**Background**

Machining halls and press shops collect chips and scrap at the machines and carry them to a pit or chute let into the floor. Forklifts do this today, on routes shared with people on foot. An integrator needs a driverless, battery-powered vehicle with a tipping bin, to be fitted to one customer's site at a time. About ten are needed a year.

**Goals**

- Carry 2,000 kg of scrap, which may lie anywhere on the bin's floor, and hold at least 1.5 m³ below the pouring edge.
- Refuse to leave the filling place when overloaded.
- Travel at 0.9 m/s or more, and climb 5 % ramps fully loaded.
- Empty within 30 s of starting to tip. Every surface that the load slides over then slopes at least 35°.
- Pour at least 300 mm beyond the pit's rim while standing short of it.
- Pull back a load that sticks in the raised bin.
- Work eight hours on one charge, at ten round trips of 200 m an hour.

**Constraints**

- At most 3.0 m long, 2.5 m wide and 1.8 m high in travel, to pass under the chip conveyors. Headroom at the pit is 2.5 m.
- Turn round within a circle of 4.6 m.
- Empty mass at most 2,800 kg, for the site's crane.
- The pit's rim is level with the floor, and the pit is fenced at its sides.
- Charging is from floor contacts at 48 V and 100 A.
- Indoors, on concrete, among coolant, dust and stray chips.
- Protection of people to ISO 3691-4, in both directions of travel.
- With flat batteries, one person must be able to raise and lower the bin. Batteries are exchanged on site with a hoist.
- The integrator sets routes and protective zones and links the vehicle to the site's control without opening it.

**Design reasoning**

**Where two tonnes can sit**

The load and an empty vehicle of about 2.5 t make 4.5 t, or 44 kN. My first question is where the bin goes. Above the drive it would have to clear a steered wheel with its motor on top, which stands about 0.9 m high. A bin 1,280 mm deep would then reach 2.2 m, against 1.8 m allowed. A shallower one would fit, but with its load high up. So I put drive, batteries and electrics in a cabinet at the front and run two low beams rearward from it. The bin hangs over the beams and the gap between them, with its floor 300 mm up, and a load level with the pouring edge has its centre at about 0.74 m.

The bin is 1,570 mm wide, with a rear wall rising at 45°. Below the pouring edge it is 0.8 m deep and on average 1.37 m long: 0.8 × 1.37 × 1.56 = 1.7 m³.

**Getting the load over the rim**

Bottom doors would need the vehicle to straddle the pit. I hinge the bin at the rear instead, in a cranked frame of 120.65 mm square tube with 6.35 mm wall. The hinge is at X 2,130, 542 mm up. At 85° the rear wall slopes down at 40°, and the pouring edge is 364 mm behind the bumpers. Standing 30 mm short of the rim, it pours 334 mm beyond it. The edge ends 146 mm above the floor, so this vehicle serves pits and never a container. The bin's top front edge swings on a radius of 1,685 mm and peaks at 2.23 m.

With the whole load on the flat floor, its centre is 0.84 m ahead of the hinge: 19.6 kN × 0.84 m = 16.5 kN m. Frame and bin add about 3. One central cylinder has no room under the bin, so there are two, one over each beam, 70 mm bore and 40 mm rod. A load against the front wall takes 19.6 × 1.33 + 3 = 29 kN m. At 60 bar each cylinder would push 23.1 kN on a lever of 545 mm, only 25 kN m together, so the relief valve opens at 80 bar: 30.8 kN each, 33.6 kN m together. In the arm beside the cylinder lug, up to 10.5 kN at the front on a lever of 1 m gives some 105 MPa.

The lever shrinks to 169 mm at full tip, where a stuck load hangs behind the hinge. With its centre 0.4 m back it needs 7.8 kN m, plus one or two for frame and bin. Pulling at 140 bar, the pair gives 2 × 36.3 kN × 0.169 m = 12.3 kN m. Load-holding valves on both ports stop the bin running away past centre. The stroke is 561 mm of 575. Filling both cylinders takes 4.3 L, which a pump of 11 L/min delivers in 24 s.

Pouring could upend the vehicle. With the whole load at the edge, at its farthest, it is 1,037 mm behind the rear axle: 20 kN m. The rest of the vehicle holds only about 19 against it, which is not enough. Two screw jacks in the beam ends, 65 mm behind the hinge, cut the load's moment to 12.8 kN m and raise the holding moment to about 28, an estimate until the vehicle is weighed. Each holds 25 kN. The suspension's damper is locked meanwhile, so that the springs cannot lift the nose.

**Five wheels on one floor**

Four load wheels in the beams carry the bin, and one steered wheel at the front drives. Two fixed axle lines 1,132 mm apart would scrub in every turn. Swivel castors are the usual cure, but a 254 mm wheel with 50 mm of trail sweeps at least 354 mm, and the beam has 351 inside. I fit omni wheels in front and plain polyurethane wheels behind. With the drive wheel turned across, the vehicle pivots about the rear axle and sweeps a circle of 4.1 m.

The omni wheels are the tightest point. With the load on the flat floor I estimate 14.1 kN on the pair, and on a high spot one wheel bears it all, against a rating of 14.7 kN. So the vehicle lifts the frame by one degree before it leaves. Force sensors in the hinge stubs and a pressure sensor give the load's mass and centre, and it stays if either is wrong.

The fifth wheel must be sprung. It is 386 mm ahead of the front axle, so a 5 % ramp moves it 19 mm; it has 24 mm up and 30 mm down. Two springs of 4.7 kN press on it, and the unit weighs about 2 kN more. Climbing takes 2.2 kN for the slope and about 0.7 for rolling. The motor's 550 N m at the wheel gives 3.2 kN. Over a crest the springs relax and the tyre needs a friction of about 0.3, so an oily ramp has to be tried. The 2,800 rpm motor through 50:1 on a 343 mm wheel gives 1.0 m/s.

Turning the wheel at a standstill takes about 11 kN × 0.7 × 40 mm = 310 N m. A servo through 50:1 and a 5:1 gear pair gives 400. The traction motor stays on the carrier while the gearbox turns below it, so no cable twists.

**Ten a year**

This volume pays for no tooling. Beams, deck and frame are laser-cut S355 plate and sawn tube, welded, then drilled and tapped. Covers are folded sheet. The bin is 3.42 mm stainless 304 against wet chips, with keels underneath and ribs inside. Axles, pins and gears are 42CrMo4. Motors, gearbox, cylinders, power pack, slides and sensors are bought.

**Current, oil and people**

Two 24 V, 240 Ah batteries hold 11.5 kWh. A round trip takes about 0.07 kWh and the electronics about 0.2 kW, so eight hours use some 7 kWh. Each battery rides in a drawer that runs out rearward under the raised bin. Battery and tray weigh about 209 kg on slides rated 270 kg a pair. The price is that no battery comes out before the bin is up. Whoever changes one stands where the bin comes down, so a prop first locks each cylinder: a steel channel, kept on the beam and laid over the extended rod. It is 575 mm long in a gap of 581, so the frame can sink by about 2° at most, and it bears the cylinder's full pull of 36.3 kN at some 40 MPa.

A hand pump of 25 cm³ a double stroke therefore raises the frame without current, in about 173 double strokes, with 110 N on the lever at the rated load. The jacks are electric, and without them a loaded bin could upend the vehicle. So it may be pumped up only after they are lowered, by a jump battery on the side socket or by hand. Each jack has a hex socket for a crank, reached from behind through the beam's inner side while the bin is still down. At the pit nobody can stand behind the vehicle, so there the jump battery must lower them. The crank, not in the model yet, comes with the vehicle and also turns the drawers' latches. The hand pump still needs a mechanical interlock that lets it raise only once both jacks stand on the floor. How the jacks' feet are to open its raising line has to be worked out.

Hoses and rear leads run inside the beams, in steel conduits past the wheels. Five laser scanners cover the front corners, the beam ends and the channel under the bin, with contact bumpers and an edge under the lip as second guard. Service sockets and the mode selector are on the front panel, and a radio links to the site.

**Putting it together**

The chassis is welded and painted, then stands on supports for the load wheels. Drawers follow, then the drive unit from the front, then hydraulics and electrics, covers, tipping frame with its posts, cylinders, props, and the bin on five bolts. For wheel changes the vehicle is slung from two shackle holes and the hinge posts, and set on stands before anyone reaches under it.

**Against the brief**

- Payload 2,000 kg: not shown yet on level floors with the load spread over the flat floor, where the omni wheels' 14.1 kN is an estimate only 4 % under their rating, so the wheel loads have to be weighed before release, load test to follow; missed on ramps, where a crest puts about 2 kN more on the omni wheels, 16.1 kN if one bears it all; missed when it all lies at the floor's front end, where the vehicle refuses to leave. The omni wheels must bear 14.1 + 19.6 × 0.49 / 1.13 + 2 = 24.6 kN each, and whether such wheels fit the beams has to be worked out with their maker. The limits on wheel load and pressure, past which the vehicle stays, must rise to suit. I estimate nearly 200 MPa at the ends of the bin's rims, close to yield for 304, which misses the 210 / 1.5 = 140 MPa that I allow. These get strain gauges, and where to stiffen them has to be worked out from the readings.
- Volume 1.7 m³: met.
- Overload refusal: provided above 2,200 kg; missed between 2,000 and 2,200 kg until that limit is lowered; accuracy to be tested.
- Speed 1.0 m/s: met.
- 5 % ramps: the motor's pull is enough, with 2.9 kN needed of 3.2 rated and 6.4 at peak, grip on an oily ramp is to be tested, and a sharp foot is met by calculation. The toe plates reach 694 mm ahead of the front axle, where the ramp has risen 694 × 0.05 = 35 mm. Under beams 35 mm up they would sit at 28.6 mm and clear only 4.1 %, so the beams are 45 mm up and the toe plates 38.6 mm. That leaves nearly 4 mm for tyres squashed by the load, which I put at about 1 mm. The skirt's edge, at 43.1 mm, clears 656 × 0.05 = 32.8 mm, and its screws' heads, at 39.8 mm, clear 620 × 0.05 = 31 mm.
- Tipping in 24 s, slope 40°, reach 334 mm, peak 2.23 m: met, the reach only if it stops at most 364 - 300 = 64 mm short of the rim, which docking trials must confirm. Whether the bin is then empty within 30 s is to be tested with scrap.
- Stuck load: met by calculation with its centre up to 0.4 m behind the hinge, at no more than 9.8 of 12.3 kN m. At 0.5 m it takes up to 11.8, too close to call before frame and bin are weighed; if they prove heavier, the cylinders need a larger bore.
- Eight hours: about 7 of 11.5 kWh; to be tested.
- 2.68 × 2.26 × 1.62 m: met.
- Turning circle 4.1 m: met.
- Mass 2,500 kg: met by estimate; to be weighed.
- Floor charging at 48 V, 100 A: met by the collector's rating.
- Coolant, dust and chips: sealed bearings and filtered cabinet air; to be tested.
- ISO 3691-4: to be tested, including stopping distances.
- Flat batteries: met with the bin empty; loaded, the jacks are first cranked down, or at the pit lowered by the jump battery, and it stays missed until the interlock makes sure of that.
- Battery exchange by hoist: met, with the bin raised and propped.
- Integrator's access: met for routes and site link, by radio and front sockets; setting the protective zones that way is to be tested.

The model that follows still lacks the crank, the interlock, the stiffer rims, the lower overload limit, and the stronger omni wheels with their new limits. It isn't released without the first four, nor for ramps or front-heavy loads without the wheels and limits.

design.py (build123d, millimetres) builds the pieces and their assembly, and ends with product, the parts list, where each made piece names the folder of its shop programs. Its other words: bodies: what moves as one, the first standing still; joins: how the copies of a body hold; joints: a tree, each at 0 in the pose drawn; stops: copies that meet at the end of a range; loops: pins that close a linkage; couples: gears, screws, belts and cables; rolls: how it runs on the floor; springs: their two ends; cables: drawn only; order: each copy with the way it comes from, and how far; show: about six seconds of the product at work; along: threaded on before the wire is fixed; carries: the load of its use; yearly: how many are made in a year; spec: the ratings, loads, sizes and flows of such a product; drives: what moves each axis; tools: tool points with their payload; unit: two parts of one bought reducer or screw. Part 1 of 6:

FILE: design.py
"""Driverless carrier with a hydraulically tipped bin.

X runs rearward from the front panel. Handed pieces are drawn for the right side (+Y).
"""

from functools import cache
from math import acos, atan2, cos, degrees, dist, hypot, pi, radians, sin, tan

from build123d import *


# Stock
COVER_T, PANEL_T, WALL_T, LIGHT_T, THIN_T = 1.9, 3.04, 3.42, 4.76, 6.35
PLATE_T, LUG_T, HEAVY_T, THICK_T = 9.53, 12.7, 15.88, 19.05
CLEARANCE = {3: 3.4, 4: 4.5, 5: 5.5, 6: 6.6, 8: 9, 10: 11, 12: 13.5, 16: 17.5}
SEAM = 0.1  # root gap between folded sheets
LEAD_IN = 0.8  # chamfer at the mouth of a seat
BUSH_PRESS, END_PLAY = 0.08, 0.5

# Chassis
HEIGHT, LENGTH, HALF_WIDTH = 1600, 2275, 1045
UNDERSIDE, DECK = 45, 280  # the toe plates under it clear the foot of a 5 % ramp
BEAM_INNER = 675
BEAM_Y = (BEAM_INNER + HALF_WIDTH) / 2
BEAM_ROOM = HALF_WIDTH - BEAM_INNER - 2 * PLATE_T
DIAPHRAGM_X = (505, 860, 1480, 1630, 1970)
DUCT_Z, DUCT_NOTCH, DUCT_D, CABLE_HOLE = 215, (26, 90), 64, 20  # ways for hoses and cables along each beam
CONDUIT, CONDUIT_WALL, CONDUIT_R = (25.4, 50.8), 2, 4  # steel tubes take them past wheels and diaphragms
CONDUIT_X, HOSE_CONDUIT_LENGTH, CABLE_CONDUIT_LENGTH = 480, 405, 1510
DUCT_Y = (BEAM_ROOM - CONDUIT[0]) / 2
HAND_HOLE, HAND_HOLE_X = (110, 240), (400, 980)  # under the conduits' mouths
SMALL_DUCT_D, PLUG_HOLE = 50, 32  # through the deck, and where an M12 plug must pass
FRONT_HALF, CORNER_X = 610, 128  # the front is cut back from here to the beam's outer face
RECESS, BAND_Z, RECESS_Z = 25, 255, 225
NOSE_LENGTH, NOSE_X = 388, 218
SKIRT_SETBACK, SKIRT_BAND_Z = 20, 243

# Cabinet
CABINET_HALF, CABINET_DEPTH = 845, 590
EAVE, ROOF_HALF, BROW_X = 1560, 805, 58
BROW_FLANGE_X, BROW_FLANGE_HALF = 102, 630
HOOD_PROUD, HOOD_HALF, HOOD_Z, HOOD_BEVEL, HOOD_TOP = 25, 592, 865, 30, 1526
HOOD_R = 5.5  # inner bend radius
VENT_TOP, VENT_PITCH, VENT_HEIGHT = 1421, 30, 10
VENT_ROWS = [(203, 542), (153, 542), (103, 542), *[(53, 542)] * 9, (53, 490), (53, 440)]
SHOULDER_Z, SHOULDER_KNEE, SHOULDER_HALF = 412, 348, 980
POST_SIZE, REAR_POST_DEPTH, POST_WALL, POST_R = 50.8, 95.25, 3.175, 5
FRONT_POST_X, FLANGE_DEPTH = 62, 105
REAR_POST_X, REAR_POST_Y, REAR_POST_TOP = CABINET_DEPTH - REAR_POST_DEPTH, CABINET_HALF - POST_SIZE / 2, EAVE - 4
COVER_GAP, POST_GAP = 2, 3  # hood and front panel slide in between side panel and welded post
PEG_D, PEG_SLOT, PEG_DROP, PEG_FLOAT = 10, 17, 14, 10  # and drop onto pegs
COVER_HALF = FRONT_HALF - COVER_GAP
FRONT_POST_Y = COVER_HALF - COVER_T - POST_GAP - POST_SIZE / 2
PANEL_PEG_Z, HOOD_PEG_Z = (460, 820), (920, 1200, 1400)
BULKHEAD_X = CABINET_DEPTH - THIN_T
ROOF_FRAME_Z = HEIGHT - COVER_T - THIN_T
BAY_HALF, BAY_FRONT, SHELF_Z = 370, 115, 960  # drive bay and its shelf
SHELF_TOP = SHELF_Z + PLATE_T
SERVICE_HATCH, SERVICE_HATCH_Z, DOOR_LAP = (1100, 500), 1290, 28
BACKPLATE_X, BACKPLATE_Z = 320, (975, 1575)  # also the drives' heat sink
AIR_SLOT, AIR_SLOTS = (200, 25), [(-300, 1340), (-70, 1340), (160, 1340), (-270, 1215), (150, 1215)]
FAN_Y, FAN_Z, FAN_SIZE, FAN_DEPTH, FAN_HOLES, FILTER_T = 300, 1330, 120, 38, 105, 6
PAN_HALF, PAN_Z, FILTER_SQUEEZE = 584, (990, 1462), 0.6  # the fan plate's rim seals on the filter
LAMP_ALONG, LAMP_Z, LAMP_PANEL, LAMP_RISE = 124, 1260, (200, 520), 216
LENS, LAMP_STUDS = (176, 22), [(-70, -22), (70, -22)]
CONTROL_OUTLINE = [(168, 452), (243, 500), (243, 548), (158, 548), (93, 666), (93, 848)]
CONTROL_Z, ISOLATOR_Z, DISPLAY_Z, DISPLAY_WINDOW = 520, 718, 800, (96, 62)
PANEL_HOLE, PANEL_KEY = 22.3, (3.2, 1.8)  # IEC 60947-5-1 mounting hole and its keyway
ISOLATOR_HOLES, ISOLATOR_TURN, SPINDLE_SQUARE, SPINDLE_TOP = (82, 48), 90, 10, 14
CABINET_STOP_Y, CABINET_STOP_Z = 760, 1420  # a stop button at each rear corner, above the frame

# Hand pump and auxiliary socket, which look out through the right side panel
SERVICE_X, SERVICE_Y, WINDOW_GAP = 430, CABINET_HALF - POST_SIZE, 3
SERVICE_PLATE_X, SERVICE_PLATE_Z = 390, (1225, 1540)
HAND_PUMP_Z, HAND_PUMP_BODY = 1330, (50, 140, 58)
LEVER_PIVOT, LEVER_LENGTH, LEVER_SWING, LEVER_SQUARE, LEVER_HUB = -30, 600, 50, 19, (44, 72)  # the hub stands off, to leave room for the hand
AUXILIARY_Z, AUXILIARY_BODY, AUXILIARY_TAIL = 1485, (64, 50, 58), (40, 46, 35)

# Battery boxes and drawers
BATTERY_X, BATTERY_SIZE, TRAY_GAP, TRAY_Z = 386, (376, 326, 560), 4, DECK + THIN_T
SLIDE_LENGTH, SLIDE_HEIGHT, SLIDE_T, SLIDE_Z = 457, 76.2, 19.1, 338  # an 18 inch slide, 3 x 3/4 inch
SLIDE_END, SLIDE_SHIM = 622, (360, 36, 1.52)  # each shim is chosen, from 0.3 to 3.04, to give the welded box 0.2 to 0.6 of room a slide
PAD_SIZE, PAD_X, PAD_Y = (60, 50.8), (200, 580), 70  # the shut drawer stands on two pads and two shoes of PTFE
PAD_RAMP_LENGTH, PAD_RISE, PAD_HOLE_X, PAD_HOLES, PAD_SINK = 30, 2, 15, 28, 1.5  # their screws' heads lie below the sliding face
LATCH_Y, LATCH_Z, LATCH_TURN, LATCH_FOOT = 212, 570, 90, 6
TRAY_HALF, TRAY_TOP, BATTERY_Z = BATTERY_SIZE[1] / 2 + TRAY_GAP + WALL_T, SLIDE_Z + SLIDE_HEIGHT / 2, TRAY_Z + WALL_T
BOX_HALF, BOX_FRONT, BOX_ROOF_Y = TRAY_HALF + SLIDE_SHIM[2] + SLIDE_T, 150, 773
BATTERY_Y = BAY_HALF + THIN_T + BOX_HALF
HATCH_HALF, HATCH_TOP, DRAWER_LAP = TRAY_HALF + 2, 942, 7
GAS_VENT, GAS_VENT_PITCH, GAS_VENT_Z = (300, 12), 24, (450, 882)  # five slots low and five high, 178 cm2 each way
HANDLE_Z, HANDLE_SPAN, BOSS_Y, BOSS_Z = 640, 160, 110, 780
POLE_Y, PLUG_Z, PLUG_PIN, SOCKET_TAIL = 16, BATTERY_SIZE[2] + 27, (10, 28), (50, 22)

# Scanner corner
SCANNER_X, SCANNER_Y, SCANNER_D, SCANNER_HEIGHT, SCANNER_BAND = 130, 1050, 88, 142, 28
GUARD_TOP, GUARD_WIDE, GUARD_NARROW, GUARD_BACK, PERFORATION = 132, 75, 52, 57, 5
HOUSING_ALONG, HOUSING_PROUD, HOUSING_Z = (78, 360), 28, (75, 137)
FOOT_LAMP_ALONG, FOOT_LAMP_Z = 230, 111
REAR_SCANNER_X, REAR_SCANNER_Z, SCANNER_LEAD, LEAD_BOSS = 660, 55, 55, (14, 12)

# Beam ends: a scanner looks out of each, 60 degrees to either side, and a jack stands beside it
END_SCANNER_X, END_SCANNER_Z, SCAN_SLOT_Z = 2228, 68, 173
END_OPENING, END_OPENING_Z, CAP_SLOT, BUMPER_SLOT, BUMPER_LEAD_Z = (200, 210), 145, (260, 40), (306, 44), 235
BUMPER_HALF, BUMPER_Z, BUMPER_BASE, BUMPER_DEPTH = 178, (96, DECK - 2), 20, 70  # it tapers at 45 degrees from its base
JACK_X, JACK_SIZE, JACK_Z, JACK_HOLES = 2195, 110, (40, 170), (76, 80)
JACK_PAD, JACK_RAM, JACK_STROKE, JACK_LIFT = 80, 50, 50, 35  # the raised foot is this far off the floor
JACK_Y = BEAM_INNER + PLATE_T + JACK_SIZE / 2

# Load wheels
AXLE_X, WHEEL_D, WHEEL_WIDTH = (676, 1808), 254, 140
AXLE_Z, AXLE_D, SPIGOT_D = WHEEL_D / 2, 40, 34
BEARING_D, BEARING_WIDTH = 80, 18  # bearing 6208
OMNI_WIDTH, ROLLER_D, ROLLER_LENGTH, ROLLER_PIN, ROW_ROLLERS = 292, 72, 80, 17, 5
WHEEL_WIDTHS = OMNI_WIDTH, WHEEL_WIDTH
SPACER_D, SPACER_WALL, HUB_BORE = 50.8, 4.763, 53  # the hub's bore keeps the middle spacer in line while the axle is out
SLEEVE_WALL, SLEEVE_SEAT, SLEEVE_RELIEF, SLEEVE_NOSE = 6.35, (AXLE_D + 0.1, 36), 41, 2  # the outer spacers
LONG_SPACER_LENGTH, SPACER_LENGTH = (width - 2 * BEARING_WIDTH for width in WHEEL_WIDTHS)
AXLE_HALF = HALF_WIDTH - BEAM_Y - END_PLAY
SHORT_SPACER_LENGTH, SIDE_SPACER_LENGTH = (AXLE_HALF - width / 2 for width in WHEEL_WIDTHS)
KEEPER_SIZE, KEEPER_FLAT, KEEPER_HOLES = (134, 80), 56, 88

# Sprung steer-drive unit
DRIVE_X, DRIVE_WHEEL_D, DRIVE_WHEEL_WIDTH, WELL_D = 290, 343, 140, 460
DRIVE_Z = DRIVE_WHEEL_D / 2
GEAR_Z, SLEWING_HEIGHT, SLEWING_BORE, SLEWING_D = 420, 40, 160, 295
SLEWING_Z = GEAR_Z + THICK_T
SLEWING_SEAT = (SLEWING_D + 0.1, 2)  # centres the ring under the motor, and so fixes the gears' distance
CARRIER_Z = SLEWING_Z + SLEWING_HEIGHT - SLEWING_SEAT[1]
CARRIER_TOP = CARRIER_Z + THICK_T
INNER_PCD, OUTER_PCD, WHEEL_PCD = 190, 270, 110
MOTOR_PCD, MOTOR_PILOT, MOTOR_HEIGHT = 215, 180, 290  # IEC B5 flange FF215
MODULE, GEAR_TEETH, PINION_TEETH, BACKLASH = 3, 120, 24, 0.1
MESH_DISTANCE, MESH_ANGLE = MODULE * (GEAR_TEETH + PINION_TEETH) / 2, 45
PINION_Z, PINION_FACE, PINION_LENGTH, PINION_HUB = GEAR_Z - 4, 27, 72, 46
PINION_BORE, KEY_WIDTH, KEYWAY_TO = 25, 8, 15.8  # key DIN 6885 8 x 7
STEERING_PILOT, STEERING_PCD, INDEX_R = 110, 130, 160
ROD_Y, ROD_D, DROOP, BUMP = 290, 38.1, 30, 24  # for ramps up to 5 %, whose crest takes 19 of droop and whose foot 19 of bump
BUMP_BUFFER = 50, 25  # gives 10 more
DAMPER_AT, DAMPER_D, DAMPER_ROD, DAMPER_PCD, DAMPER_HEIGHT, DAMPER_STUD = (200, -160), 48, 20, 64, 180, (12, 14)
GUIDE_FLANGE, GUIDE_FLANGE_T, GUIDE_D, GUIDE_HEIGHT, GUIDE_PCD = 120, 12, 76, 150, 98
GUIDE_SPIGOT, GUIDE_SPIGOT_LENGTH, GUIDE_BORE, GUIDE_SEAT_DEPTH, GUIDE_WAY = 56, 8, 46, 55, 42
GUIDE_BUSH_LENGTH, GUIDE_BUSH_FLANGE = 50, (52, 4)
STOP_TUBE_D, STOP_TUBE_WALL = 47.625, 3.175
SPRING_D, SPRING_WIRE, SPRING_COILS, SPRING_FREE = 78, 12, 16, 398  # 4.7 kN each as fitted
SPRING_Z = CARRIER_TOP + GUIDE_HEIGHT
CAP_D, CAP_HOLES, CAP_Z = 100, 68, SHELF_Z - THICK_T
HELICAL_RATIO, BEVEL_RATIO, LAYSHAFT_Y, STEERING_RANGE = 6.25, 8, 100, 140

# Tipping frame and cylinders
HINGE_X, HINGE_Z, TIP_RANGE = 2130, 542, 85
TUBE, TUBE_WALL, TUBE_R, VENT_D = 120.65, 6.35, 10, 8
FRAME_Y, FRAME_FRONT, FRAME_TOP, LEG_ANGLE, LEG_TAIL = 855, 678, 1145, 61, 70
ARM_Z, CROSS_X = FRAME_TOP - TUBE / 2, FRAME_FRONT + TUBE / 2
ARM_UNDERSIDE = FRAME_TOP - TUBE
KNEE_X = HINGE_X - (ARM_Z - HINGE_Z) / tan(radians(LEG_ANGLE))
LEG_LENGTH = (ARM_Z - HINGE_Z) / sin(radians(LEG_ANGLE))
STUB_D, STUB_PLAY, STUB_LENGTH, COLLAR_D = 50, 0.03, 182, 186
LOAD_SENSOR, SENSOR_SEAT, STUB_BORE, SENSOR_EXIT_Y = (16, 30), 54, 14, 745  # each stub weighs its share of the bin
SENSOR_PILOT, SENSOR_KNURL = LOAD_SENSOR[0] - 0.5, LOAD_SENSOR[0] + 0.06  # as drilled for the reamer, and over the sensor's knurl
INCLINOMETER_Y, JUNCTION_Y, JUNCTION_SIZE = 460, 620, (130, 40, 26)  # on the torsion tube
SHIM_D = 90  # its thickness is chosen to suit the frame as welded
HINGE_BEARING_D, HINGE_BALL_D, HINGE_OUTER_WIDTH, HINGE_INNER_WIDTH = 75, 66, 28, 35  # spherical plain bearing GE 50 ES
BLOCK_SEAT, BLOCK_BORE = HINGE_BEARING_D - 0.03, 68
BLOCK_SIZE, BLOCK_T, BLOCK_HOLES, BLOCK_COUNTERBORE = 152.4, 38.1, 111, (26, 17)
WEB_Y, WEB_HALF, POST_TOP, POST_BASE = 976, 102, 622, (320, 160)
POST_BASE_Y, POST_FOOT = 956, DECK + HEAVY_T
RIB_OUTLINE = [(876, POST_FOOT), (1028, POST_FOOT), (1028, 594), (1000, POST_TOP), (985, POST_TOP), (985, 547), (876, 434)]
RIB_HOLE_D, RIB_HOLES = 6.6, [(981, 507), (1000, 507), (1000, 414)]
FENDER_T, FENDER_WIDTH, FENDER_Z = 8, 40, 316  # along the rear rib's outer edge
STOP_BOX, STOP_BOX_EDGE, STOP_BUTTON_Z, RIB_LEAD = (40, 110, 50), 941, 600, (940, 372)  # behind each post, its button to the side
STOP_BOX_Y, STOP_BOX_Z = STOP_BOX_EDGE + STOP_BOX[0] / 2, POST_TOP - STOP_BOX[1] / 2
FOOT_X, FOOT_Z, FOOT_BASE, FOOT_GAP = 1370, 336, (210, 200), 96
ROD_PIN_X, ROD_PIN_Z, ARM_LUG_R, ARM_GAP = 1762, 988, 45, 72
PIN_D, PIN_SUNK, FOOT_LUG_R, LUG_BORE = 30, 8, 34, 30.2
EYE_D, EYE_PLAY, EYE_BORE, EYE_BALL, EYE_RACE, EYE_SLEEVE = 64, 4, 47, 40.7, 18, 38  # spherical plain bearing GE 30
DOG_D, DOG_LENGTH, SET_SCREW = 5.5, 4, (8, 20)  # ISO 4028; its point stands in a hole in the pin
BARREL_D, CYLINDER_BORE, CYLINDER_ROD, STROKE = 85, 70, 40, 575
PROP_SIZE, PROP_LENGTH, PROP_HOLES, PROP_X, PROP_Y = (58, 55), 575, (80, 495), 605, 985  # kept on the beams, outside the frame's path
CYLINDER_LENGTH = dist((FOOT_X, FOOT_Z), (ROD_PIN_X, ROD_PIN_Z))
CYLINDER_ANGLE = atan2(ROD_PIN_Z - FOOT_Z, ROD_PIN_X - FOOT_X)
HOSE_EXIT_X, RISER_X, RISER_Y, NIPPLE_Y = 1282, (200, 340), 805, 18
BUFFER_X, BUFFER_Y, BUFFER_D, BUFFER_HEIGHT, BUFFER_STUD = 738, 343, 75, 50, (12, 18)
BUFFER_Z = ARM_UNDERSIDE - BUFFER_HEIGHT
INDEX_HEAD, INDEX_GAP = 8, 1.5  # the index switch sees the head of one screw in the steering gear, and not the gear
FLAG_WIDTH, SWITCH_GAP, SWITCH_LENGTH = 40, 4, 60  # the flag passes beside the frame-down switch, between the batteries' ways
FRAME_SWITCH_X, FRAME_SWITCH_Z, SWITCH_REACH, SWITCH_LEAD_AT = 710, 975, 20, (-140, 925)
PACK_X, PACK_Y, PACK_Z = 460, -110, 1090  # hydraulic power pack
PORT_X, PORT_Y, PORT_THREAD = (-54, -18, 18, 54), 50, (13.16, 1.337)  # G1/4

# Bin
BIN_FRONT, BIN_HALF, BIN_FLOOR, BIN_TOP, BIN_HEEL = 803, 785, 300, 1580, 1776
BIN_R, POUR_ANGLE, POUR_LENGTH, BIN_TOP_END, LIP_STRIP = 100, 45, 1132, 2146, 62
RIM_SIZE, RIM_LENGTH, KEEL_Y, KEEL_DEPTH = 38.1, 1200, (-450, 0, 450), 50
CROSS_LENGTH, STIFFENER_DEPTH = 1366, 60  # cross rims and doubler run from fold to fold, and a rib stands over each keel
LIP_EDGE_HALF, LIP_EDGE_REACH, LIP_EDGE_FOOT = 630, 52, 4  # a contact edge leads the rim under the lip
HANGER_Y, HANGER_WIDTH, HANGER_DEPTH, HANGER_Z = 545, 50.8, 82.55, (1152, 1266)
HANGER_PIN_X, HANGER_LUG_HEIGHT, BIN_LUG_R = 745, 42, 22
HANGER_SCREW_Z, KEEL_LUG_HEIGHT, BIN_BOLT_HOLE, LUG_PLAY = (1218, 1248), 85, 16.5, 1
KEEL_LUG_FOOT = 88  # spans the torsion tube's face, so that the tube's side walls carry the bin

# Electrics on the backplate: y, z, width, height, depth, sockets
BOXES = {
    "Main fuse": ([-475], 1090, 50, 120, 45, 3),
    "Contactor": ([-375, -270, 355, 460], 1090, 64, 110, 75, 3),
    "Traction inverter": ([-70], 1100, 200, 180, 80, 5),
    "Steering drive": ([170], 1100, 130, 160, 55, 6),
    "Steering fuse": ([-65], 1270, 50, 70, 40, 2),
    "Busbar": ([-250, 120], 1270, 240, 36, 30, 6),
    "Computer": ([-410], 1450, 190, 140, 60, 6),
    "Safety controller": ([-130], 1450, 260, 120, 90, 36),
    "Battery guard": ([150], 1535, 100, 56, 35, 4),
    "Converter": ([345], 1450, 110, 160, 50, 6),
    "Brake relay": ([305], 1270, 45, 100, 85, 3),
    "Precharge relay": ([-470], 1270, 60, 90, 60, 3),
    "Sounder": ([485], 1270, 60, 60, 45, 1),
    "Radio": ([480], 1450, 60, 100, 35, 2),
}
BOX_EAR, SOCKET_HEIGHT, PACK_HOLE = 3, 10, (400, 1270)
BOARD_SIZE, BOARD_HOLES, BOARD_AT, STANDOFF = (130, 80, 1.6), (120, 70), (150, 1450), 12
BOARD_PLUGS = {"supply": (-42, 33), "signals": (10, 33), "raise": (-44, -33), "lower": (-22, -33), "right": (0, -33), "left": (22, -33), "fans": (44, -33)}

SIDES = (-1, 1)
UP, DOWN, FORE, AFT = (0, 0, 1), (0, 0, -1), (-1, 0, 0), (1, 0, 0)
BASE = (Align.CENTER, Align.CENTER, Align.MIN)


def at(x, y, z, way=UP, x_dir=None):
    """A place whose Z points along way."""
    return Location(Plane((x, y, z), x_dir or ((0, 1, 0) if abs(way[0]) > 0.7 else (1, 0, 0) if way[0] == 0 else None), way))


def sideways(y):
    """An upright plane along the vehicle; it faces -Y."""
    return Plane.XZ.offset(-y)


def turned_over(z):
    """The two places of a level plate whose middle is at z: left, then right."""
    return [Location((0, 0, 2 * z), (180, 0, 0)), Location()]


def shifted(y):
    """The two places of an upright plate whose middle is at y: left, then right."""
    return [Location((0, -2 * y, 0)), Location()]


def circle(count, diameter, z=0, start=0, way=UP):
    return [at(diameter / 2 * cos(a), diameter / 2 * sin(a), z, way) for a in (radians(start + 360 * k / count) for k in range(count))]


def grid(xs, ys, z=0, way=UP):
    return [at(x, y, z, way) for x in xs for y in ys]


def either(half):
    return -half, half


def on_each(bases, places):
    return [base * place for base in bases for place in places]


def symmetric(points):
    """A plan outline from its right half."""
    return [*points, *[(x, -y) for x, y in reversed(points)]]


def cut_back(y, inset=0):
    """The x of the slanted front at y, or of a face that lies inset behind it."""
    return (y - FRONT_HALF) * tan(CUT_BACK) + inset / cos(CUT_BACK)


def slant(along, inset, z, side=1):
    """A point on the slanted front, measured along it from the front panel's edge."""
    return along * sin(CUT_BACK) + inset * cos(CUT_BACK), side * (FRONT_HALF + along * cos(CUT_BACK) - inset * sin(CUT_BACK)), z


def on_slant(along, inset, z, side=1):
    """A place on the slanted front: Z out, Y up."""
    return at(*slant(along, inset, z, side), (-cos(CUT_BACK), side * sin(CUT_BACK), 0), (-side * sin(CUT_BACK), -cos(CUT_BACK), 0))


def on_panel(y, z, x=-COVER_T):
    return at(x, y, z, FORE, (0, -1, 0))


CUT_BACK = atan2(CORNER_X, HALF_WIDTH - FRONT_HALF)
NOSE_END = slant(NOSE_LENGTH, RECESS, 0)[:2]
CORNER_ANGLE = atan2(HALF_WIDTH - NOSE_END[1], NOSE_X - NOSE_END[0]) + pi / 2
GUARDS = [at(SCANNER_X, s * SCANNER_Y, UNDERSIDE, UP, (cos(CORNER_ANGLE), s * sin(CORNER_ANGLE), 0)) for s in SIDES]
SCANNERS = [*GUARDS, at(REAR_SCANNER_X, 0, REAR_SCANNER_Z), *grid([END_SCANNER_X], either(BEAM_Y), END_SCANNER_Z)]
JACKS = [at(JACK_X, s * JACK_Y, JACK_LIFT, UP, (s, 0, 0)) for s in SIDES]
JACK_THREADS = [at(x, -JACK_SIZE / 2, sum(JACK_Z) / 2 + z, (0, -1, 0)) for x in either(JACK_HOLES[0] / 2) for z in either(JACK_HOLES[1] / 2)]
JACK_SOCKET = at(0, -JACK_SIZE / 2, sum(JACK_Z) / 2, (0, -1, 0))  # for a hand crank
CORNER_GAP = (SCANNER_X - NOSE_X) * cos(CORNER_ANGLE) + (SCANNER_Y - HALF_WIDTH) * sin(CORNER_ANGLE)
NOSE_HOLES = [*on_each(GUARDS, [at(-CORNER_GAP, 0, SCANNER_LEAD, AFT)]), *[on_slant(FOOT_LAMP_ALONG, RECESS, FOOT_LAMP_Z, s) for s in SIDES]]
BRACKET_HOLE = at(CABINET_DEPTH + THIN_T, 0, REAR_SCANNER_Z + SCANNER_LEAD, AFT)
LAMP_PANELS = [on_slant(LAMP_ALONG, 0, LAMP_Z, s) for s in SIDES]
PANEL_LAMPS = [at(0, LAMP_RISE, 0), at(0, -LAMP_RISE, 0, UP, FORE)]
CABINET_LAMPS = on_each(LAMP_PANELS, [lamp * Pos(Z=-PANEL_T) for lamp in PANEL_LAMPS])
FOOT_LAMPS = [on_slant(FOOT_LAMP_ALONG, COVER_T - HOUSING_PROUD, FOOT_LAMP_Z, s) for s in SIDES]
AXLES = [at(x, s * BEAM_Y, AXLE_Z, (0, s, 0)) for s in SIDES for x in AXLE_X]
AXLE_ENDS = on_each(AXLES, [at(0, 0, k * (HALF_WIDTH - BEAM_Y), (0, 0, k)) for k in SIDES])
BEARINGS = [axle * at(0, 0, k * (width / 2 - BEARING_WIDTH), (0, 0, k)) for axle, width in zip(AXLES, 2 * WHEEL_WIDTHS) for k in SIDES]
DRIVE = Pos(DRIVE_X, 0, 0)
DRIVE_WHEEL = at(DRIVE_X, 0, DRIVE_Z, (0, -1, 0))
STEERING = DRIVE * Rot(Z=MESH_ANGLE) * Pos(MESH_DISTANCE, 0, 0)
DAMPER = DRIVE * Pos(*DAMPER_AT)
GUIDES = [at(DRIVE_X, s * ROD_Y, z, way, x_dir) for s in SIDES for z, way, x_dir in ((CARRIER_TOP, UP, (1, 1, 0)), (CARRIER_Z, DOWN, AFT))]
LEG_WAY = (-cos(radians(LEG_ANGLE)), 0, sin(radians(LEG_ANGLE)))
HINGE = at(HINGE_X, 0, HINGE_Z, LEG_WAY, (sin(radians(LEG_ANGLE)), 0, cos(radians(LEG_ANGLE))))
BLOCKS = [at(HINGE_X, s * (WEB_Y - BLOCK_T), HINGE_Z, (0, -s, 0), DOWN) for s in SIDES]
BLOCK_NIPPLE = at(BLOCK_SIZE / 2, 0, -HINGE_OUTER_WIDTH / 2, AFT)
STOP_BOXES = [at(HINGE_X + WEB_HALF + LUG_T, s * STOP_BOX_Y, STOP_BOX_Z, AFT) for s in SIDES]
RIB_LEADS = [at(HINGE_X + WEB_HALF + LUG_T, s * RIB_LEAD[0], RIB_LEAD[1], AFT) for s in SIDES]
STUBS = [at(HINGE_X, s * (FRAME_Y - TUBE / 2 - 5), HINGE_Z, (0, s, 0)) for s in SIDES]
GUIDE_NIPPLE = Rot(Z=135) * at(GUIDE_D / 2, 0, 22, AFT)
POST_BASES = [at(HINGE_X, s * POST_BASE_Y, DECK, UP, (s, 0, 0)) for s in SIDES]
FEET = [Pos(FOOT_X, s * FRAME_Y, DECK) for s in SIDES]
PROPS = [at(PROP_X, s * PROP_Y, DECK, AFT, UP) for s in SIDES]
PROP_SEATS = [at(THIN_T, 0, z, AFT) for z in PROP_HOLES]
CYLINDERS = [at(FOOT_X, s * FRAME_Y, FOOT_Z, (-sin(CYLINDER_ANGLE), 0, cos(CYLINDER_ANGLE)), (cos(CYLINDER_ANGLE), 0, sin(CYLINDER_ANGLE))) for s in SIDES]
FOOT_PIN_LENGTH, ROD_PIN_LENGTH = round(FOOT_GAP + 2 * THICK_T - PIN_SUNK), round(ARM_GAP + 2 * HEAVY_T - PIN_SUNK)
FOOT_PINS = [at(FOOT_X, s * (FRAME_Y + FOOT_GAP / 2 + THICK_T - PIN_SUNK), FOOT_Z, (0, s, 0), UP) for s in SIDES]
ROD_PINS = [at(ROD_PIN_X, s * (FRAME_Y + ARM_GAP / 2 + HEAVY_T - PIN_SUNK), ROD_PIN_Z, (0, s, 0), DOWN) for s in SIDES]
FOOT_DOG, ROD_DOG = (at(PIN_D / 2, 0, PIN_SUNK - gap - 1.5 * t, AFT) for gap, t in ((FOOT_GAP, THICK_T), (ARM_GAP, HEAVY_T)))
KEEL_PIN = (HINGE * Pos(X=-TUBE / 2 - KEEL_LUG_HEIGHT)).position
BIN_PINS = [(HANGER_PIN_X, y, FRAME_TOP + HANGER_LUG_HEIGHT, HANGER_WIDTH / 2 + LUG_PLAY + LUG_T) for y in either(HANGER_Y)] + [(KEEL_PIN.X, y,
    KEEL_PIN.Z, PLATE_T / 2 + LUG_PLAY + LUG_T) for y in KEEL_Y]
POUR = at(BIN_HEEL, 0, BIN_FLOOR, (-sin(radians(POUR_ANGLE)), 0, cos(radians(POUR_ANGLE))), (cos(radians(POUR_ANGLE)), 0, sin(radians(POUR_ANGLE))))
INCLINOMETER, JUNCTION, *SENSOR_EXITS = on_each([HINGE], grid([TUBE / 2], (INCLINOMETER_Y, JUNCTION_Y, *either(SENSOR_EXIT_Y)), 0, AFT))
LIP_RIM = POUR * at(POUR_LENGTH - RIM_SIZE, 0, -RIM_SIZE / 2, (0, 1, 0), DOWN)
BATTERIES = [Pos(BATTERY_X, s * BATTERY_Y, BATTERY_Z) for s in SIDES]
BATTERY_POSTS = {"plus": (90, 115), "minus": (90, -115)}
POST_HEIGHT, FUSE_HEIGHT = BATTERY_SIZE[2] + 20, 14
BATTERY_FUSES = on_each(BATTERIES, [Pos(*BATTERY_POSTS["plus"], POST_HEIGHT)])
BATTERY_SOCKETS = [at(BOX_FRONT + THIN_T, s * BATTERY_Y, BATTERY_Z + PLUG_Z, AFT) for s in SIDES]
BATTERY_DOORS = [at(CABINET_DEPTH, s * BATTERY_Y, 0, AFT) for s in SIDES]
HANDLES = on_each(BATTERY_DOORS, [Pos(0, HANDLE_Z, PANEL_T)])
LATCHES = on_each(BATTERY_DOORS, [at(k * LATCH_Y, LATCH_Z, 0, UP, (-k, 0, 0)) for k in SIDES])
PAD_ROWS = [s * BATTERY_Y + k * PAD_Y for s in SIDES for k in SIDES]
DECK_PADS, TRAY_SHOES = grid(PAD_X[:1], PAD_ROWS, DECK), [at(PAD_X[1], y, TRAY_Z, DOWN, FORE) for y in PAD_ROWS]
PAD_SCREWS = grid([PAD_HOLE_X], either(PAD_HOLES / 2), THIN_T - PAD_SINK)
SLIDES = [at(SLIDE_END, s * BATTERY_Y + k * BOX_HALF, SLIDE_Z, (0, -k, 0), AFT) for s in SIDES for k in SIDES]
RAIL_HOLES, TRAY_HOLES = grid((-407, -322, -237, -152), [0], 0, DOWN), grid((-392, -287, -182, -77), [0], SLIDE_T)
HAND_PUMP, AUXILIARY_SOCKET = (at(SERVICE_X, SERVICE_Y, z, (0, 1, 0), FORE) for z in (HAND_PUMP_Z, AUXILIARY_Z))
LEVER = HAND_PUMP * Pos(0, LEVER_PIVOT, HAND_PUMP_BODY[2])
CABINET_STOPS = grid([CABINET_DEPTH], either(CABINET_STOP_Y), CABINET_STOP_Z, AFT)
ISOLATOR_PLACE = on_panel(0, ISOLATOR_Z)
SERVICE_DOOR = at(CABINET_DEPTH, 0, SERVICE_HATCH_Z, AFT)
BEAM_ENDS = [at(LENGTH, s * BEAM_Y, 0, AFT) for s in SIDES]
END_SCREWS, BUMPER_SCREWS = grid(either(160), [64], HEAVY_T), grid(either(150), (125, 245), HEAVY_T + 8)
COLLECTOR = at(470, 480, UNDERSIDE, DOWN)
PACK = Pos(PACK_X, PACK_Y, PACK_Z)
PACK_FEET = [*[(x, y) for x in either(85) for y in either(45)], *[(x, 455) for x in either(50)]]
VALVE_SEATS = grid(either(20.25), either(16), 110)  # ISO 4401 size 03
HOLDING_SEATS = grid((78, 108), [0], 92)
BOARD = on_panel(*BOARD_AT, BACKPLATE_X - STANDOFF)
FANS = [at(FRONT_POST_X, s * FAN_Y, FAN_Z, AFT) for s in SIDES]
CONTROLS = {"Service socket": either(208), "Stop button": [128], "Mode selector": [45], "Reset button": [-45], "Key switch": [-128]}
ANTENNA = at(450, 0, HEIGHT)
SWITCHES = [DRIVE * Rot(Z=-MESH_ANGLE) * Pos(INDEX_R, 0, SLEWING_Z + INDEX_HEAD + INDEX_GAP),
    at(FRAME_SWITCH_X, -THICK_T / 2 - SWITCH_GAP, FRAME_SWITCH_Z, (0, -1, 0))]
SWITCH_LEAD = at(CABINET_DEPTH, *SWITCH_LEAD_AT, AFT)


def door_screws(hatch, columns, rows):
    across, up = hatch[0] / 2 + DOOR_LAP / 2, hatch[1] / 2 + DOOR_LAP / 2
    return grid([across * k for k in columns], [up * k for k in rows], COVER_T)


def box_places(name):
    ys, z = BOXES[name][:2]
    return [on_panel(y, z, BACKPLATE_X - THIN_T) for y in ys]


def box_screws(name):
    width, height = BOXES[name][2:4]
    return grid(either(width / 2 + 8), either(height / 2 - 12) if height >= 140 else [0], BOX_EAR)


def box_sockets(name):
    width, height, depth, count = BOXES[name][2:]
    if count == 3:
        return [at(0, k * (height / 2 - 14), depth) for k in (-1, 1, 0)]
    columns = count if count <= 6 else count // 3
    return [at(width * ((k % columns + 0.5) / columns - 0.5), (height / 2 - 18) * (k // columns - 1), depth) for k in range(count)]


# Standard screws: standard, thread, length, places. Those without a lock nut go in with thread locker.
SCREWS = {
    "Axle keeper screw": ("ISO10642", 6, 16, on_each(AXLE_ENDS, grid(either(KEEPER_HOLES / 2), [0], THIN_T))),
    "Wheel screw": ("ISO4762", 12, 35, on_each([DRIVE_WHEEL], circle(6, WHEEL_PCD, -20))),
    "Inner ring screw": ("ISO4762", 10, 60, on_each([DRIVE], circle(8, INNER_PCD, SLEWING_Z + 24))),
    "Outer ring screw": ("ISO4762", 10, 40, on_each([DRIVE], circle(8, OUTER_PCD, CARRIER_TOP, 22.5))),
    "Index screw": ("ISO4762", 8, 12, [DRIVE * Rot(Z=-MESH_ANGLE) * Pos(INDEX_R, 0, SLEWING_Z)]),
    "Motor screw": ("ISO4762", 12, 30, on_each([DRIVE], circle(4, MOTOR_PCD, CARRIER_TOP + 14, 45))),
    "Steering screw": ("ISO4762", 8, 25, on_each([STEERING], circle(4, STEERING_PCD, CARRIER_TOP + 12, 45))),
    "Pinion screw": ("ISO4762", 10, 30, [STEERING * at(0, 0, PINION_Z - THIN_T, DOWN)]),
    "Upper guide screw": ("ISO4762", 8, 25, on_each(GUIDES[::2], circle(4, GUIDE_PCD, GUIDE_FLANGE_T))),
    "Lower guide screw": ("ISO4762", 8, 25, on_each(GUIDES[1::2], circle(4, GUIDE_PCD, GUIDE_FLANGE_T))),
    "Damper screw": ("ISO4762", 8, 25, on_each([DAMPER], circle(3, DAMPER_PCD, CARRIER_TOP + 12, 30))),
    "Rod foot screw": ("ISO4762", 16, 40, grid([DRIVE_X], either(ROD_Y), DECK - HEAVY_T, DOWN)),
    "Rod head screw": ("ISO4017", 16, 100, grid([DRIVE_X], either(ROD_Y), SHELF_Z)),
    "Spring cap screw": ("ISO4762", 8, 25, on_each(grid([DRIVE_X], either(ROD_Y), SHELF_TOP), grid([0], either(CAP_HOLES / 2)))),
    "Shelf screw": ("ISO4762", 6, 16, grid((185, 365, 545), either(415), SHELF_TOP)),
    "Pack screw": ("ISO4762", 8, 20, [at(PACK_X + x, PACK_Y + y, SHELF_TOP + COVER_T + 8) for x, y in PACK_FEET]),
    "Valve screw": ("ISO4762", 5, 50, on_each([PACK], VALVE_SEATS)),
    "Holding valve screw": ("ISO4762", 6, 50, on_each(CYLINDERS, HOLDING_SEATS)),
    "Backplate screw": ("ISO7380", 6, 16, [at(FRONT_POST_X + POST_SIZE / 2, s * (FRONT_POST_Y - POST_SIZE / 2 - THIN_T), z,
        (0, -s, 0)) for s in SIDES for z in (1030, 1270, 1510)]),
    "Box screw": ("ISO7380", 5, 10, [place for name in BOXES for place in on_each(box_places(name), box_screws(name))]),
    "Board screw": ("ISO7045", 3, 6, on_each([BOARD], grid(either(BOARD_HOLES[0] / 2), either(BOARD_HOLES[1] / 2), BOARD_SIZE[2]))),
    "Fan screw": ("ISO4762", 4, 50, on_each(FANS, grid(either(FAN_HOLES / 2), either(FAN_HOLES / 2), FAN_DEPTH))),
    "Fan plate screw": ("ISO7380", 6, 10, [on_panel(y, z, FRONT_POST_X - COVER_T) for y in either(FRONT_POST_Y - 10) for z in (1010, 1230, 1440)]),
    "Battery screw": ("ISO4762", 10, 20, on_each(BATTERY_DOORS, grid(either(BOSS_Y), [BOSS_Z], PANEL_T))),
    "Rail screw": ("ISO7380", 6, 12, on_each(SLIDES, [place * Pos(Z=THIN_T) for place in RAIL_HOLES])),
    "Tray screw": ("ISO7380", 6, 12, on_each(SLIDES, [place * Pos(Z=SLIDE_SHIM[2] + WALL_T) for place in TRAY_HOLES])),
    "Pad screw": ("ISO10642", 5, 12, on_each(DECK_PADS, PAD_SCREWS)),
    "Shoe screw": ("ISO10642", 5, 8, on_each(TRAY_SHOES, PAD_SCREWS)),
    "Latch screw": ("ISO4762", 6, 12, on_each(LATCHES, grid([0], either(25), LATCH_FOOT))),
    "Handle screw": ("ISO7380", 6, 12, on_each(HANDLES, grid(either(HANDLE_SPAN / 2), [0], -PANEL_T, DOWN))),
    "Socket screw": ("ISO4762", 6, 12, on_each(BATTERY_SOCKETS, grid(either(45), [0], 6))),
    "Hand pump screw": ("ISO4762", 6, 20, on_each([HAND_PUMP], grid(either(15), either(80), 10))),
    "Lever screw": ("ISO4762", 8, 20, [LEVER * Pos(Z=LEVER_HUB[1] - 2)]),
    "Auxiliary screw": ("ISO4762", 6, 16, on_each([AUXILIARY_SOCKET], grid([0], either(38), 6))),
    "Jack screw": ("ISO4762", 12, 25, on_each(JACKS, [place * Pos(Z=PLATE_T) for place in JACK_THREADS])),
    "Stop box screw": ("ISO4762", 5, 50, on_each(STOP_BOXES, grid([0], (-42, 13), STOP_BOX[2] - 10))),
    "Knob screw": ("ISO4762", 4, 20, [ISOLATOR_PLACE * Pos(Z=SPINDLE_TOP + 10)]),
    "Fuse screw": ("ISO4762", 10, 25, on_each(BATTERY_FUSES, [Pos(Z=FUSE_HEIGHT)])),
    "Collector screw": ("ISO4762", 6, 16, on_each([COLLECTOR], grid(either(88), either(35), 10))),
    "Bracket screw": ("ISO7380", 6, 16, [at(CABINET_DEPTH + THIN_T, y, 120, AFT) for y in either(60)]),
    "Scanner screw": ("ISO7380", 5, 12, on_each(SCANNERS, circle(3, 60, -THIN_T, 0, DOWN))),
    "Toe screw": ("ISO7380", 6, 16, [at(*slant(along, 62, UNDERSIDE - THIN_T, s), DOWN) for s in SIDES for along in (135, 255, 375)]),
    "Skirt screw": ("ISO7380", 6, 8, grid([58], (-520, -180, 180, 520), UNDERSIDE - COVER_T, DOWN)),
    "Sill screw": ("ISO7380", 6, 16, grid([30], (-500, -250, 250, 500), DECK + 2 * COVER_T)),
    "Control screw": ("ISO7380", 4, 10, [on_panel(s * y, z) for s in SIDES for y, z in ((153, 464), (231, 538), (113, 603))]),
    "Shoulder foot screw": ("ISO7380", 6, 10, [at(*slant(along, 26, DECK + COVER_T, s)) for s in SIDES for along in (120, 190)]),
    "Cover peg": ("ISO4762", PEG_D, 16, [at(FRONT_POST_X + POST_SIZE / 2, s * (FRONT_POST_Y + POST_SIZE / 2), z,
        (0, s, 0)) for s in SIDES for z in (*PANEL_PEG_Z, *HOOD_PEG_Z)]),
    "Side rear screw": ("ISO4762", 6, 12, [at(REAR_POST_X + POST_WALL, s * (REAR_POST_Y - 2), z, AFT) for s in SIDES for z in (345, 500, 1000, 1480)]),
    "Side top screw": ("ISO10642", 6, 16, grid([88], either(FRONT_HALF + 24), ROOF_FRAME_Z + THIN_T)),
    "Brow screw": ("ISO7380", 6, 8, grid([84], (-520, -175, 175, 520), HEIGHT)),
    "Roof screw": ("ISO7380", 6, 8, grid((165, 555), (-730, -250, 250, 730), HEIGHT)),
    "Service door screw": ("ISO7380", 6, 8, on_each([SERVICE_DOOR], door_screws(SERVICE_HATCH, (-1, -0.33, 0.33, 1), SIDES))),
    "End cap screw": ("ISO4762", 8, 25, on_each(BEAM_ENDS, END_SCREWS)),
    "Bumper screw": ("ISO4762", 8, 35, on_each(BEAM_ENDS, BUMPER_SCREWS)),
    "Block screw": ("ISO4762", 16, 40, on_each(BLOCKS, grid(either(BLOCK_HOLES / 2), either(BLOCK_HOLES / 2), -BLOCK_COUNTERBORE[1]))),
    "Post screw": ("ISO10642", 12, 45, on_each(POST_BASES, grid((-68, 0, 68), (-50, 59), HEAVY_T))),
    "Foot screw": ("ISO10642", 12, 45, on_each(FEET, grid(either(80), either(75), THICK_T))),
    "Prop screw": ("ISO4762", 6, 16, on_each(PROPS, PROP_SEATS)),
    "Inclinometer screw": ("ISO7380", 5, 10, on_each([INCLINOMETER], grid([0], either(28), BOX_EAR))),
    "Junction screw": ("ISO7380", 5, 10, on_each([JUNCTION], grid([0], either(28), BOX_EAR))),
    "Lip edge screw": ("ISO7380", 5, 8, on_each([POUR], grid([POUR_LENGTH - RIM_SIZE], range(-560, 561, 280), -RIM_SIZE - LIP_EDGE_FOOT, DOWN))),
    "Hanger screw": ("ISO4017", 12, 35, [at(BIN_FRONT + WALL_T + PLATE_T, y, z, AFT) for y in either(HANGER_Y) for z in HANGER_SCREW_Z]),
    "Bin bolt": ("ISO4017", 16, 100, [at(x, y + half * (1 if y < 0 else -1), z, (0, 1 if y < 0 else -1, 0)) for x, y, z, half in BIN_PINS[:2]]),
    "Keel bolt": ("ISO4017", 16, 60, [at(x, y - half, z, (0, -1, 0)) for x, y, z, half in BIN_PINS[2:]]),
}
DOWEL_D, SWITCH_HOLE, STUD_D, STANDOFF_D, CLINCH_D, GLAND_THREAD, GREASE_WAY = 12, 12.5, 4, 4.2, 8.7, (16, 1.5), 5
NIPPLE_THREAD = (6, 8)  # thread and depth
DOWELS = on_each(POST_BASES, grid(either(128), [0], HEAVY_T, DOWN))
DOWEL_LENGTH = 24
BLOCK_DOWELS = on_each(BLOCKS, grid([0], either(BLOCK_HOLES / 2), -BLOCK_T - DOWEL_LENGTH / 2))
PANEL_STUDS = on_each(CABINET_LAMPS, [at(x, y, 2 * PANEL_T, DOWN) for x, y in LAMP_STUDS])
HOUSING_STUDS = on_each(FOOT_LAMPS, [at(x, y, COVER_T, DOWN) for x, y in LAMP_STUDS])
DISPLAY_HOLES = [(x, y) for x in either(60) for y in either(36)]
DISPLAY_STUDS = [at(0, y, DISPLAY_Z + z, AFT) for y, z in DISPLAY_HOLES]
ISOLATOR_STUDS = [at(0, y, ISOLATOR_Z + z, AFT) for y in either(ISOLATOR_HOLES[0] / 2) for z in either(ISOLATOR_HOLES[1] / 2)]
STANDOFFS = [place * Pos(Z=-BOARD_SIZE[2] - STANDOFF) for place in SCREWS["Board screw"][3]]
CLINCH_NUTS = [
    *[screw * at(0, 0, -POST_WALL - (COVER_T if screw.position.Z < SHOULDER_Z else PANEL_T), DOWN) for screw in SCREWS["Side rear screw"][3]],
    *[screw * at(0, 0, -THIN_T - PANEL_T, DOWN) for screw in SCREWS["Side top screw"][3]],
]
RISERS = grid(RISER_X, either(RISER_Y), DECK)
HOSE_EXITS = grid([HOSE_EXIT_X], either(FRAME_Y), DECK)
CABLE_WAYS = grid([88], either(440), DECK)


# Features and shapes that several pieces share


def holes(places, d, depth=60):
    with Locations(*places):
        Hole(d / 2, depth)


def tapped(*names, depth=60):
    for name in names:
        holes(SCREWS[name][3], SCREWS[name][1], depth)


def cleared(*names, depth=60):
    for name in names:
        holes(SCREWS[name][3], CLEARANCE[SCREWS[name][1]], depth)


def countersunk(places, d, sink=0):
    """Seats for ISO 10642 heads, which lie this far below the face."""
    with Locations(*[place * Pos(Z=sink) for place in places]):
        CounterSinkHole(CLEARANCE[d] / 2, 1.12 * d + sink, counter_sink_angle=90)

def blind(places, d, depth):
    """Holes that end in a drill's point."""
    with Locations(*places):
        with Locations(Pos(Z=-depth)):
            Cylinder(d / 2, depth, align=BASE, mode=Mode.SUBTRACT)
            Cone(d / 2, 0, 0.3 * d, rotation=(180, 0, 0), align=BASE, mode=Mode.SUBTRACT)


def seat(place, d):
    """A bore right through, with a lead-in at its mouth."""
    with Locations(place):
        CounterSinkHole(d / 2, d / 2 + LEAD_IN, counter_sink_angle=90)


def grease_way(mouth, depth):
    """A cross hole into a bore, tapped for a nipple."""
    with Locations(mouth):
        rod(GREASE_WAY, -depth, 0, Mode.SUBTRACT)
        rod(NIPPLE_THREAD[0], -NIPPLE_THREAD[1], 0, Mode.SUBTRACT)


def panel_holes(places, depth):
    """Mounting holes for 22 mm controls, with their keyways."""
    holes(places, PANEL_HOLE, depth)
    with Locations(*places):
        Box(PANEL_KEY[0], PANEL_HOLE / 2 + PANEL_KEY[1], 2 * depth, align=(Align.CENTER, Align.MIN, Align.CENTER), mode=Mode.SUBTRACT)


def seen_from(base, name):
    """The screws of that name which sit on base, in base's own coordinates."""
    places = [base.inverse() * place for place in SCREWS[name][3]]
    return [place for place in places if place.position.length < 300]


def rod(d, z0, z1, mode=Mode.ADD):
    with Locations((0, 0, z0)):
        Cylinder(d / 2, z1 - z0, align=BASE, mode=mode)


def block(x, y, z, mode=Mode.ADD):
    """A box between two values on each axis."""
    with Locations((x[0], y[0], z[0])):
        Box(x[1] - x[0], y[1] - y[0], z[1] - z[0], align=Align.MIN, mode=mode)


def sector(r, z0, z1, arc):
    """A slice about Z, from +X on."""
    with BuildPart() as wedge:
        revolve(half_section([(0, z0), (r, z0), (r, z1), (0, z1)]), Axis.Z, arc)
    return wedge.part


def half_section(points):
    """A sketch of (radius, z) points, to be revolved about Z."""
    with BuildSketch(Plane.XZ) as section:
        Polygon(*points, align=None)
    return section.sketch


def tube_section(plane, width, height, wall, r):
    with BuildSketch(plane) as section:
        RectangleRounded(width, height, r)
        RectangleRounded(width - 2 * wall, height - 2 * wall, r - wall, mode=Mode.SUBTRACT)
    return section.sketch


def gear_outline(teeth):
    """Involute teeth of 20 degrees, the first on +X."""
    pitch = MODULE * teeth / 2
    base, root, tip = pitch * cos(radians(20)), pitch - 1.25 * MODULE, pitch + MODULE
    involute = lambda r: tan(acos(min(base / r, 1))) - acos(min(base / r, 1))
    half = lambda r: (pi * MODULE / 2 - BACKLASH) / (2 * pitch) + involute(pitch) - involute(r)
    radii = [root + (tip - root) * k / 5 for k in range(6)]
    edges = []
    for tooth in range(teeth):
        point = lambda r, angle: Vector(r * cos(angle + 2 * pi * tooth / teeth), r * sin(angle + 2 * pi * tooth / teeth))
        edges += [
            Edge.make_spline([point(r, -half(r)) for r in radii]),
            Edge.make_three_point_arc(point(tip, -half(tip)), point(tip, 0), point(tip, half(tip))),
            Edge.make_spline([point(r, half(r)) for r in reversed(radii)]),
            Edge.make_three_point_arc(point(root, half(root)), point(root, pi / teeth), point(root, 2 * pi / teeth - half(root))),
        ]
    return Face(Wire(edges))


def edges_of(loop):
    return list(zip(loop, loop[1:] + loop[:1]))


def normal_of(loop):
    return sum((a.cross(b) for a, b in edges_of(loop)), Vector()).normalized()


def common_edge(a, b, loop):
    """The edge of loop that runs along a-b, if there is one."""
    way = (b - a).normalized()
    for c, d in edges_of(loop):
        low, high = sorted(((c - a).dot(way), (d - a).dot(way)))
        if max((c - a).cross(way).length, (d - a).cross(way).length) < 1e-3 and min(high, (b - a).length) - max(low, 0) > 1:
            return c, d


def folded(t, facets, inside, meets=(), r=None):
    """Sheet of thickness t whose outer faces are the facets, with the metal toward the point inside.

    Each facet is bent, at inner radius r, from the first earlier one that shares an edge with it.
    At other shared edges, also those of the facets in meets, the sheet stops short for a corner seam.
    """
    r = r or t
    loops = [[Vector(point) for point in facet] for facet in (*facets, *meets)]
    loops = [loop if normal_of(loop).dot(loop[0] - Vector(inside)) > 0 else loop[::-1] for loop in loops]
    parent = {k: next(j for j in range(k) if any(common_edge(a, b, loops[j]) for a, b in edges_of(loops[k]))) for k in range(1, len(facets))}
    solids, hinges = [], {}
    for k, loop in enumerate(loops[: len(facets)]):
        normal, lines, bent = normal_of(loop), [], {}
        for a, b in edges_of(loop):
            inward, back = normal.cross((b - a).normalized()), 0
            for j, other in enumerate(loops):
                if j != k and (edge := common_edge(a, b, other)):
                    onward = normal_of(other).cross((edge[1] - edge[0]).normalized())
                    turn = atan2(-onward.dot(normal), -onward.dot(inward))
                    if parent.get(k) == j or parent.get(j) == k:
                        back, bent[j] = (r + t * (turn > 0)) * tan(abs(turn) / 2), (len(lines), turn)
                        break
                    back = t * max(tan(turn / 2), 0) + SEAM / 2
            lines.append((a + inward * back, (b - a).normalized(), inward))
        corners = [p + way * ((q - p).dot(inward) / way.dot(inward)) for (p, way, _), (q, _, inward) in zip(lines[-1:] + lines, lines)]
        solids.append(Solid.extrude(Face(Wire.make_polygon(corners)), -normal * t))
        hinges |= {(k, j): (*edges_of(corners)[i], normal, turn) for j, (i, turn) in bent.items()}
    for k, j in parent.items():
        (a, b, normal, turn), (c, d, _, _) = hinges[j, k], hinges[k, j]
        way = (b - a).normalized()
        low, high = sorted(((c - a).dot(way), (d - a).dot(way)))
        p, q = a + way * max(low, 0), a + way * min(high, (b - a).length)
        axis = Axis(p - normal * (r + t), way) if turn > 0 else Axis(p + normal * r, -way)
        solids.append(Solid.revolve(Face(Wire.make_polygon([p, q, q - normal * t, p - normal * t])), degrees(abs(turn)), axis))
    return solids[0].fuse(*solids[1:], tol=1e-4).clean()


def band(profile, y0, y1):
    """Facets that run across the vehicle, from a profile of (x, z) points."""
    return [[(xa, y0, za), (xb, y0, zb), (xb, y1, zb), (xa, y1, za)] for (xa, za), (xb, zb) in zip(profile, profile[1:])]


def wall(plan, z0, z1):
    """Upright facets, from a plan of (x, y) points."""
    return [[(*a, z0), (*b, z0), (*b, z1), (*a, z1)] for a, b in zip(plan, plan[1:])]


def opposite(facet):
    return [(x, -y, z) for x, y, z in facet]


def left_hand(part):
    with BuildPart() as left:
        mirror(part, about=Plane.XZ)
    return left.part


# Welded chassis


def beam_plan(inset):
    """The rear end and inner edge of a plate that lies between a beam's side plates, inset behind the slanted front."""
    inner = BEAM_Y - BEAM_ROOM / 2
    return [(LENGTH, inner + BEAM_ROOM), (LENGTH, inner), (cut_back(inner, inset), inner)]


def make_beam_top():
    inset = WALL_T + SEAM
    with BuildPart() as top:
        with BuildSketch(Plane.XY.offset(DECK)):
            Polygon(*beam_plan(inset), (cut_back(1020, inset), 1020), (CORNER_X + 14, BEAM_Y + BEAM_ROOM / 2), align=None)
            with Locations((HINGE_X, POST_BASE_Y)):  # cable way under the post
                Circle(CABLE_HOLE / 2, mode=Mode.SUBTRACT)
        extrude(amount=-PLATE_T)
        holes([*RISERS, *HOSE_EXITS], DUCT_D)
        cleared("Post screw", "Foot screw")
        tapped("Shoulder foot screw", "Prop screw")
        holes(DOWELS, DOWEL_D)
    return top.part
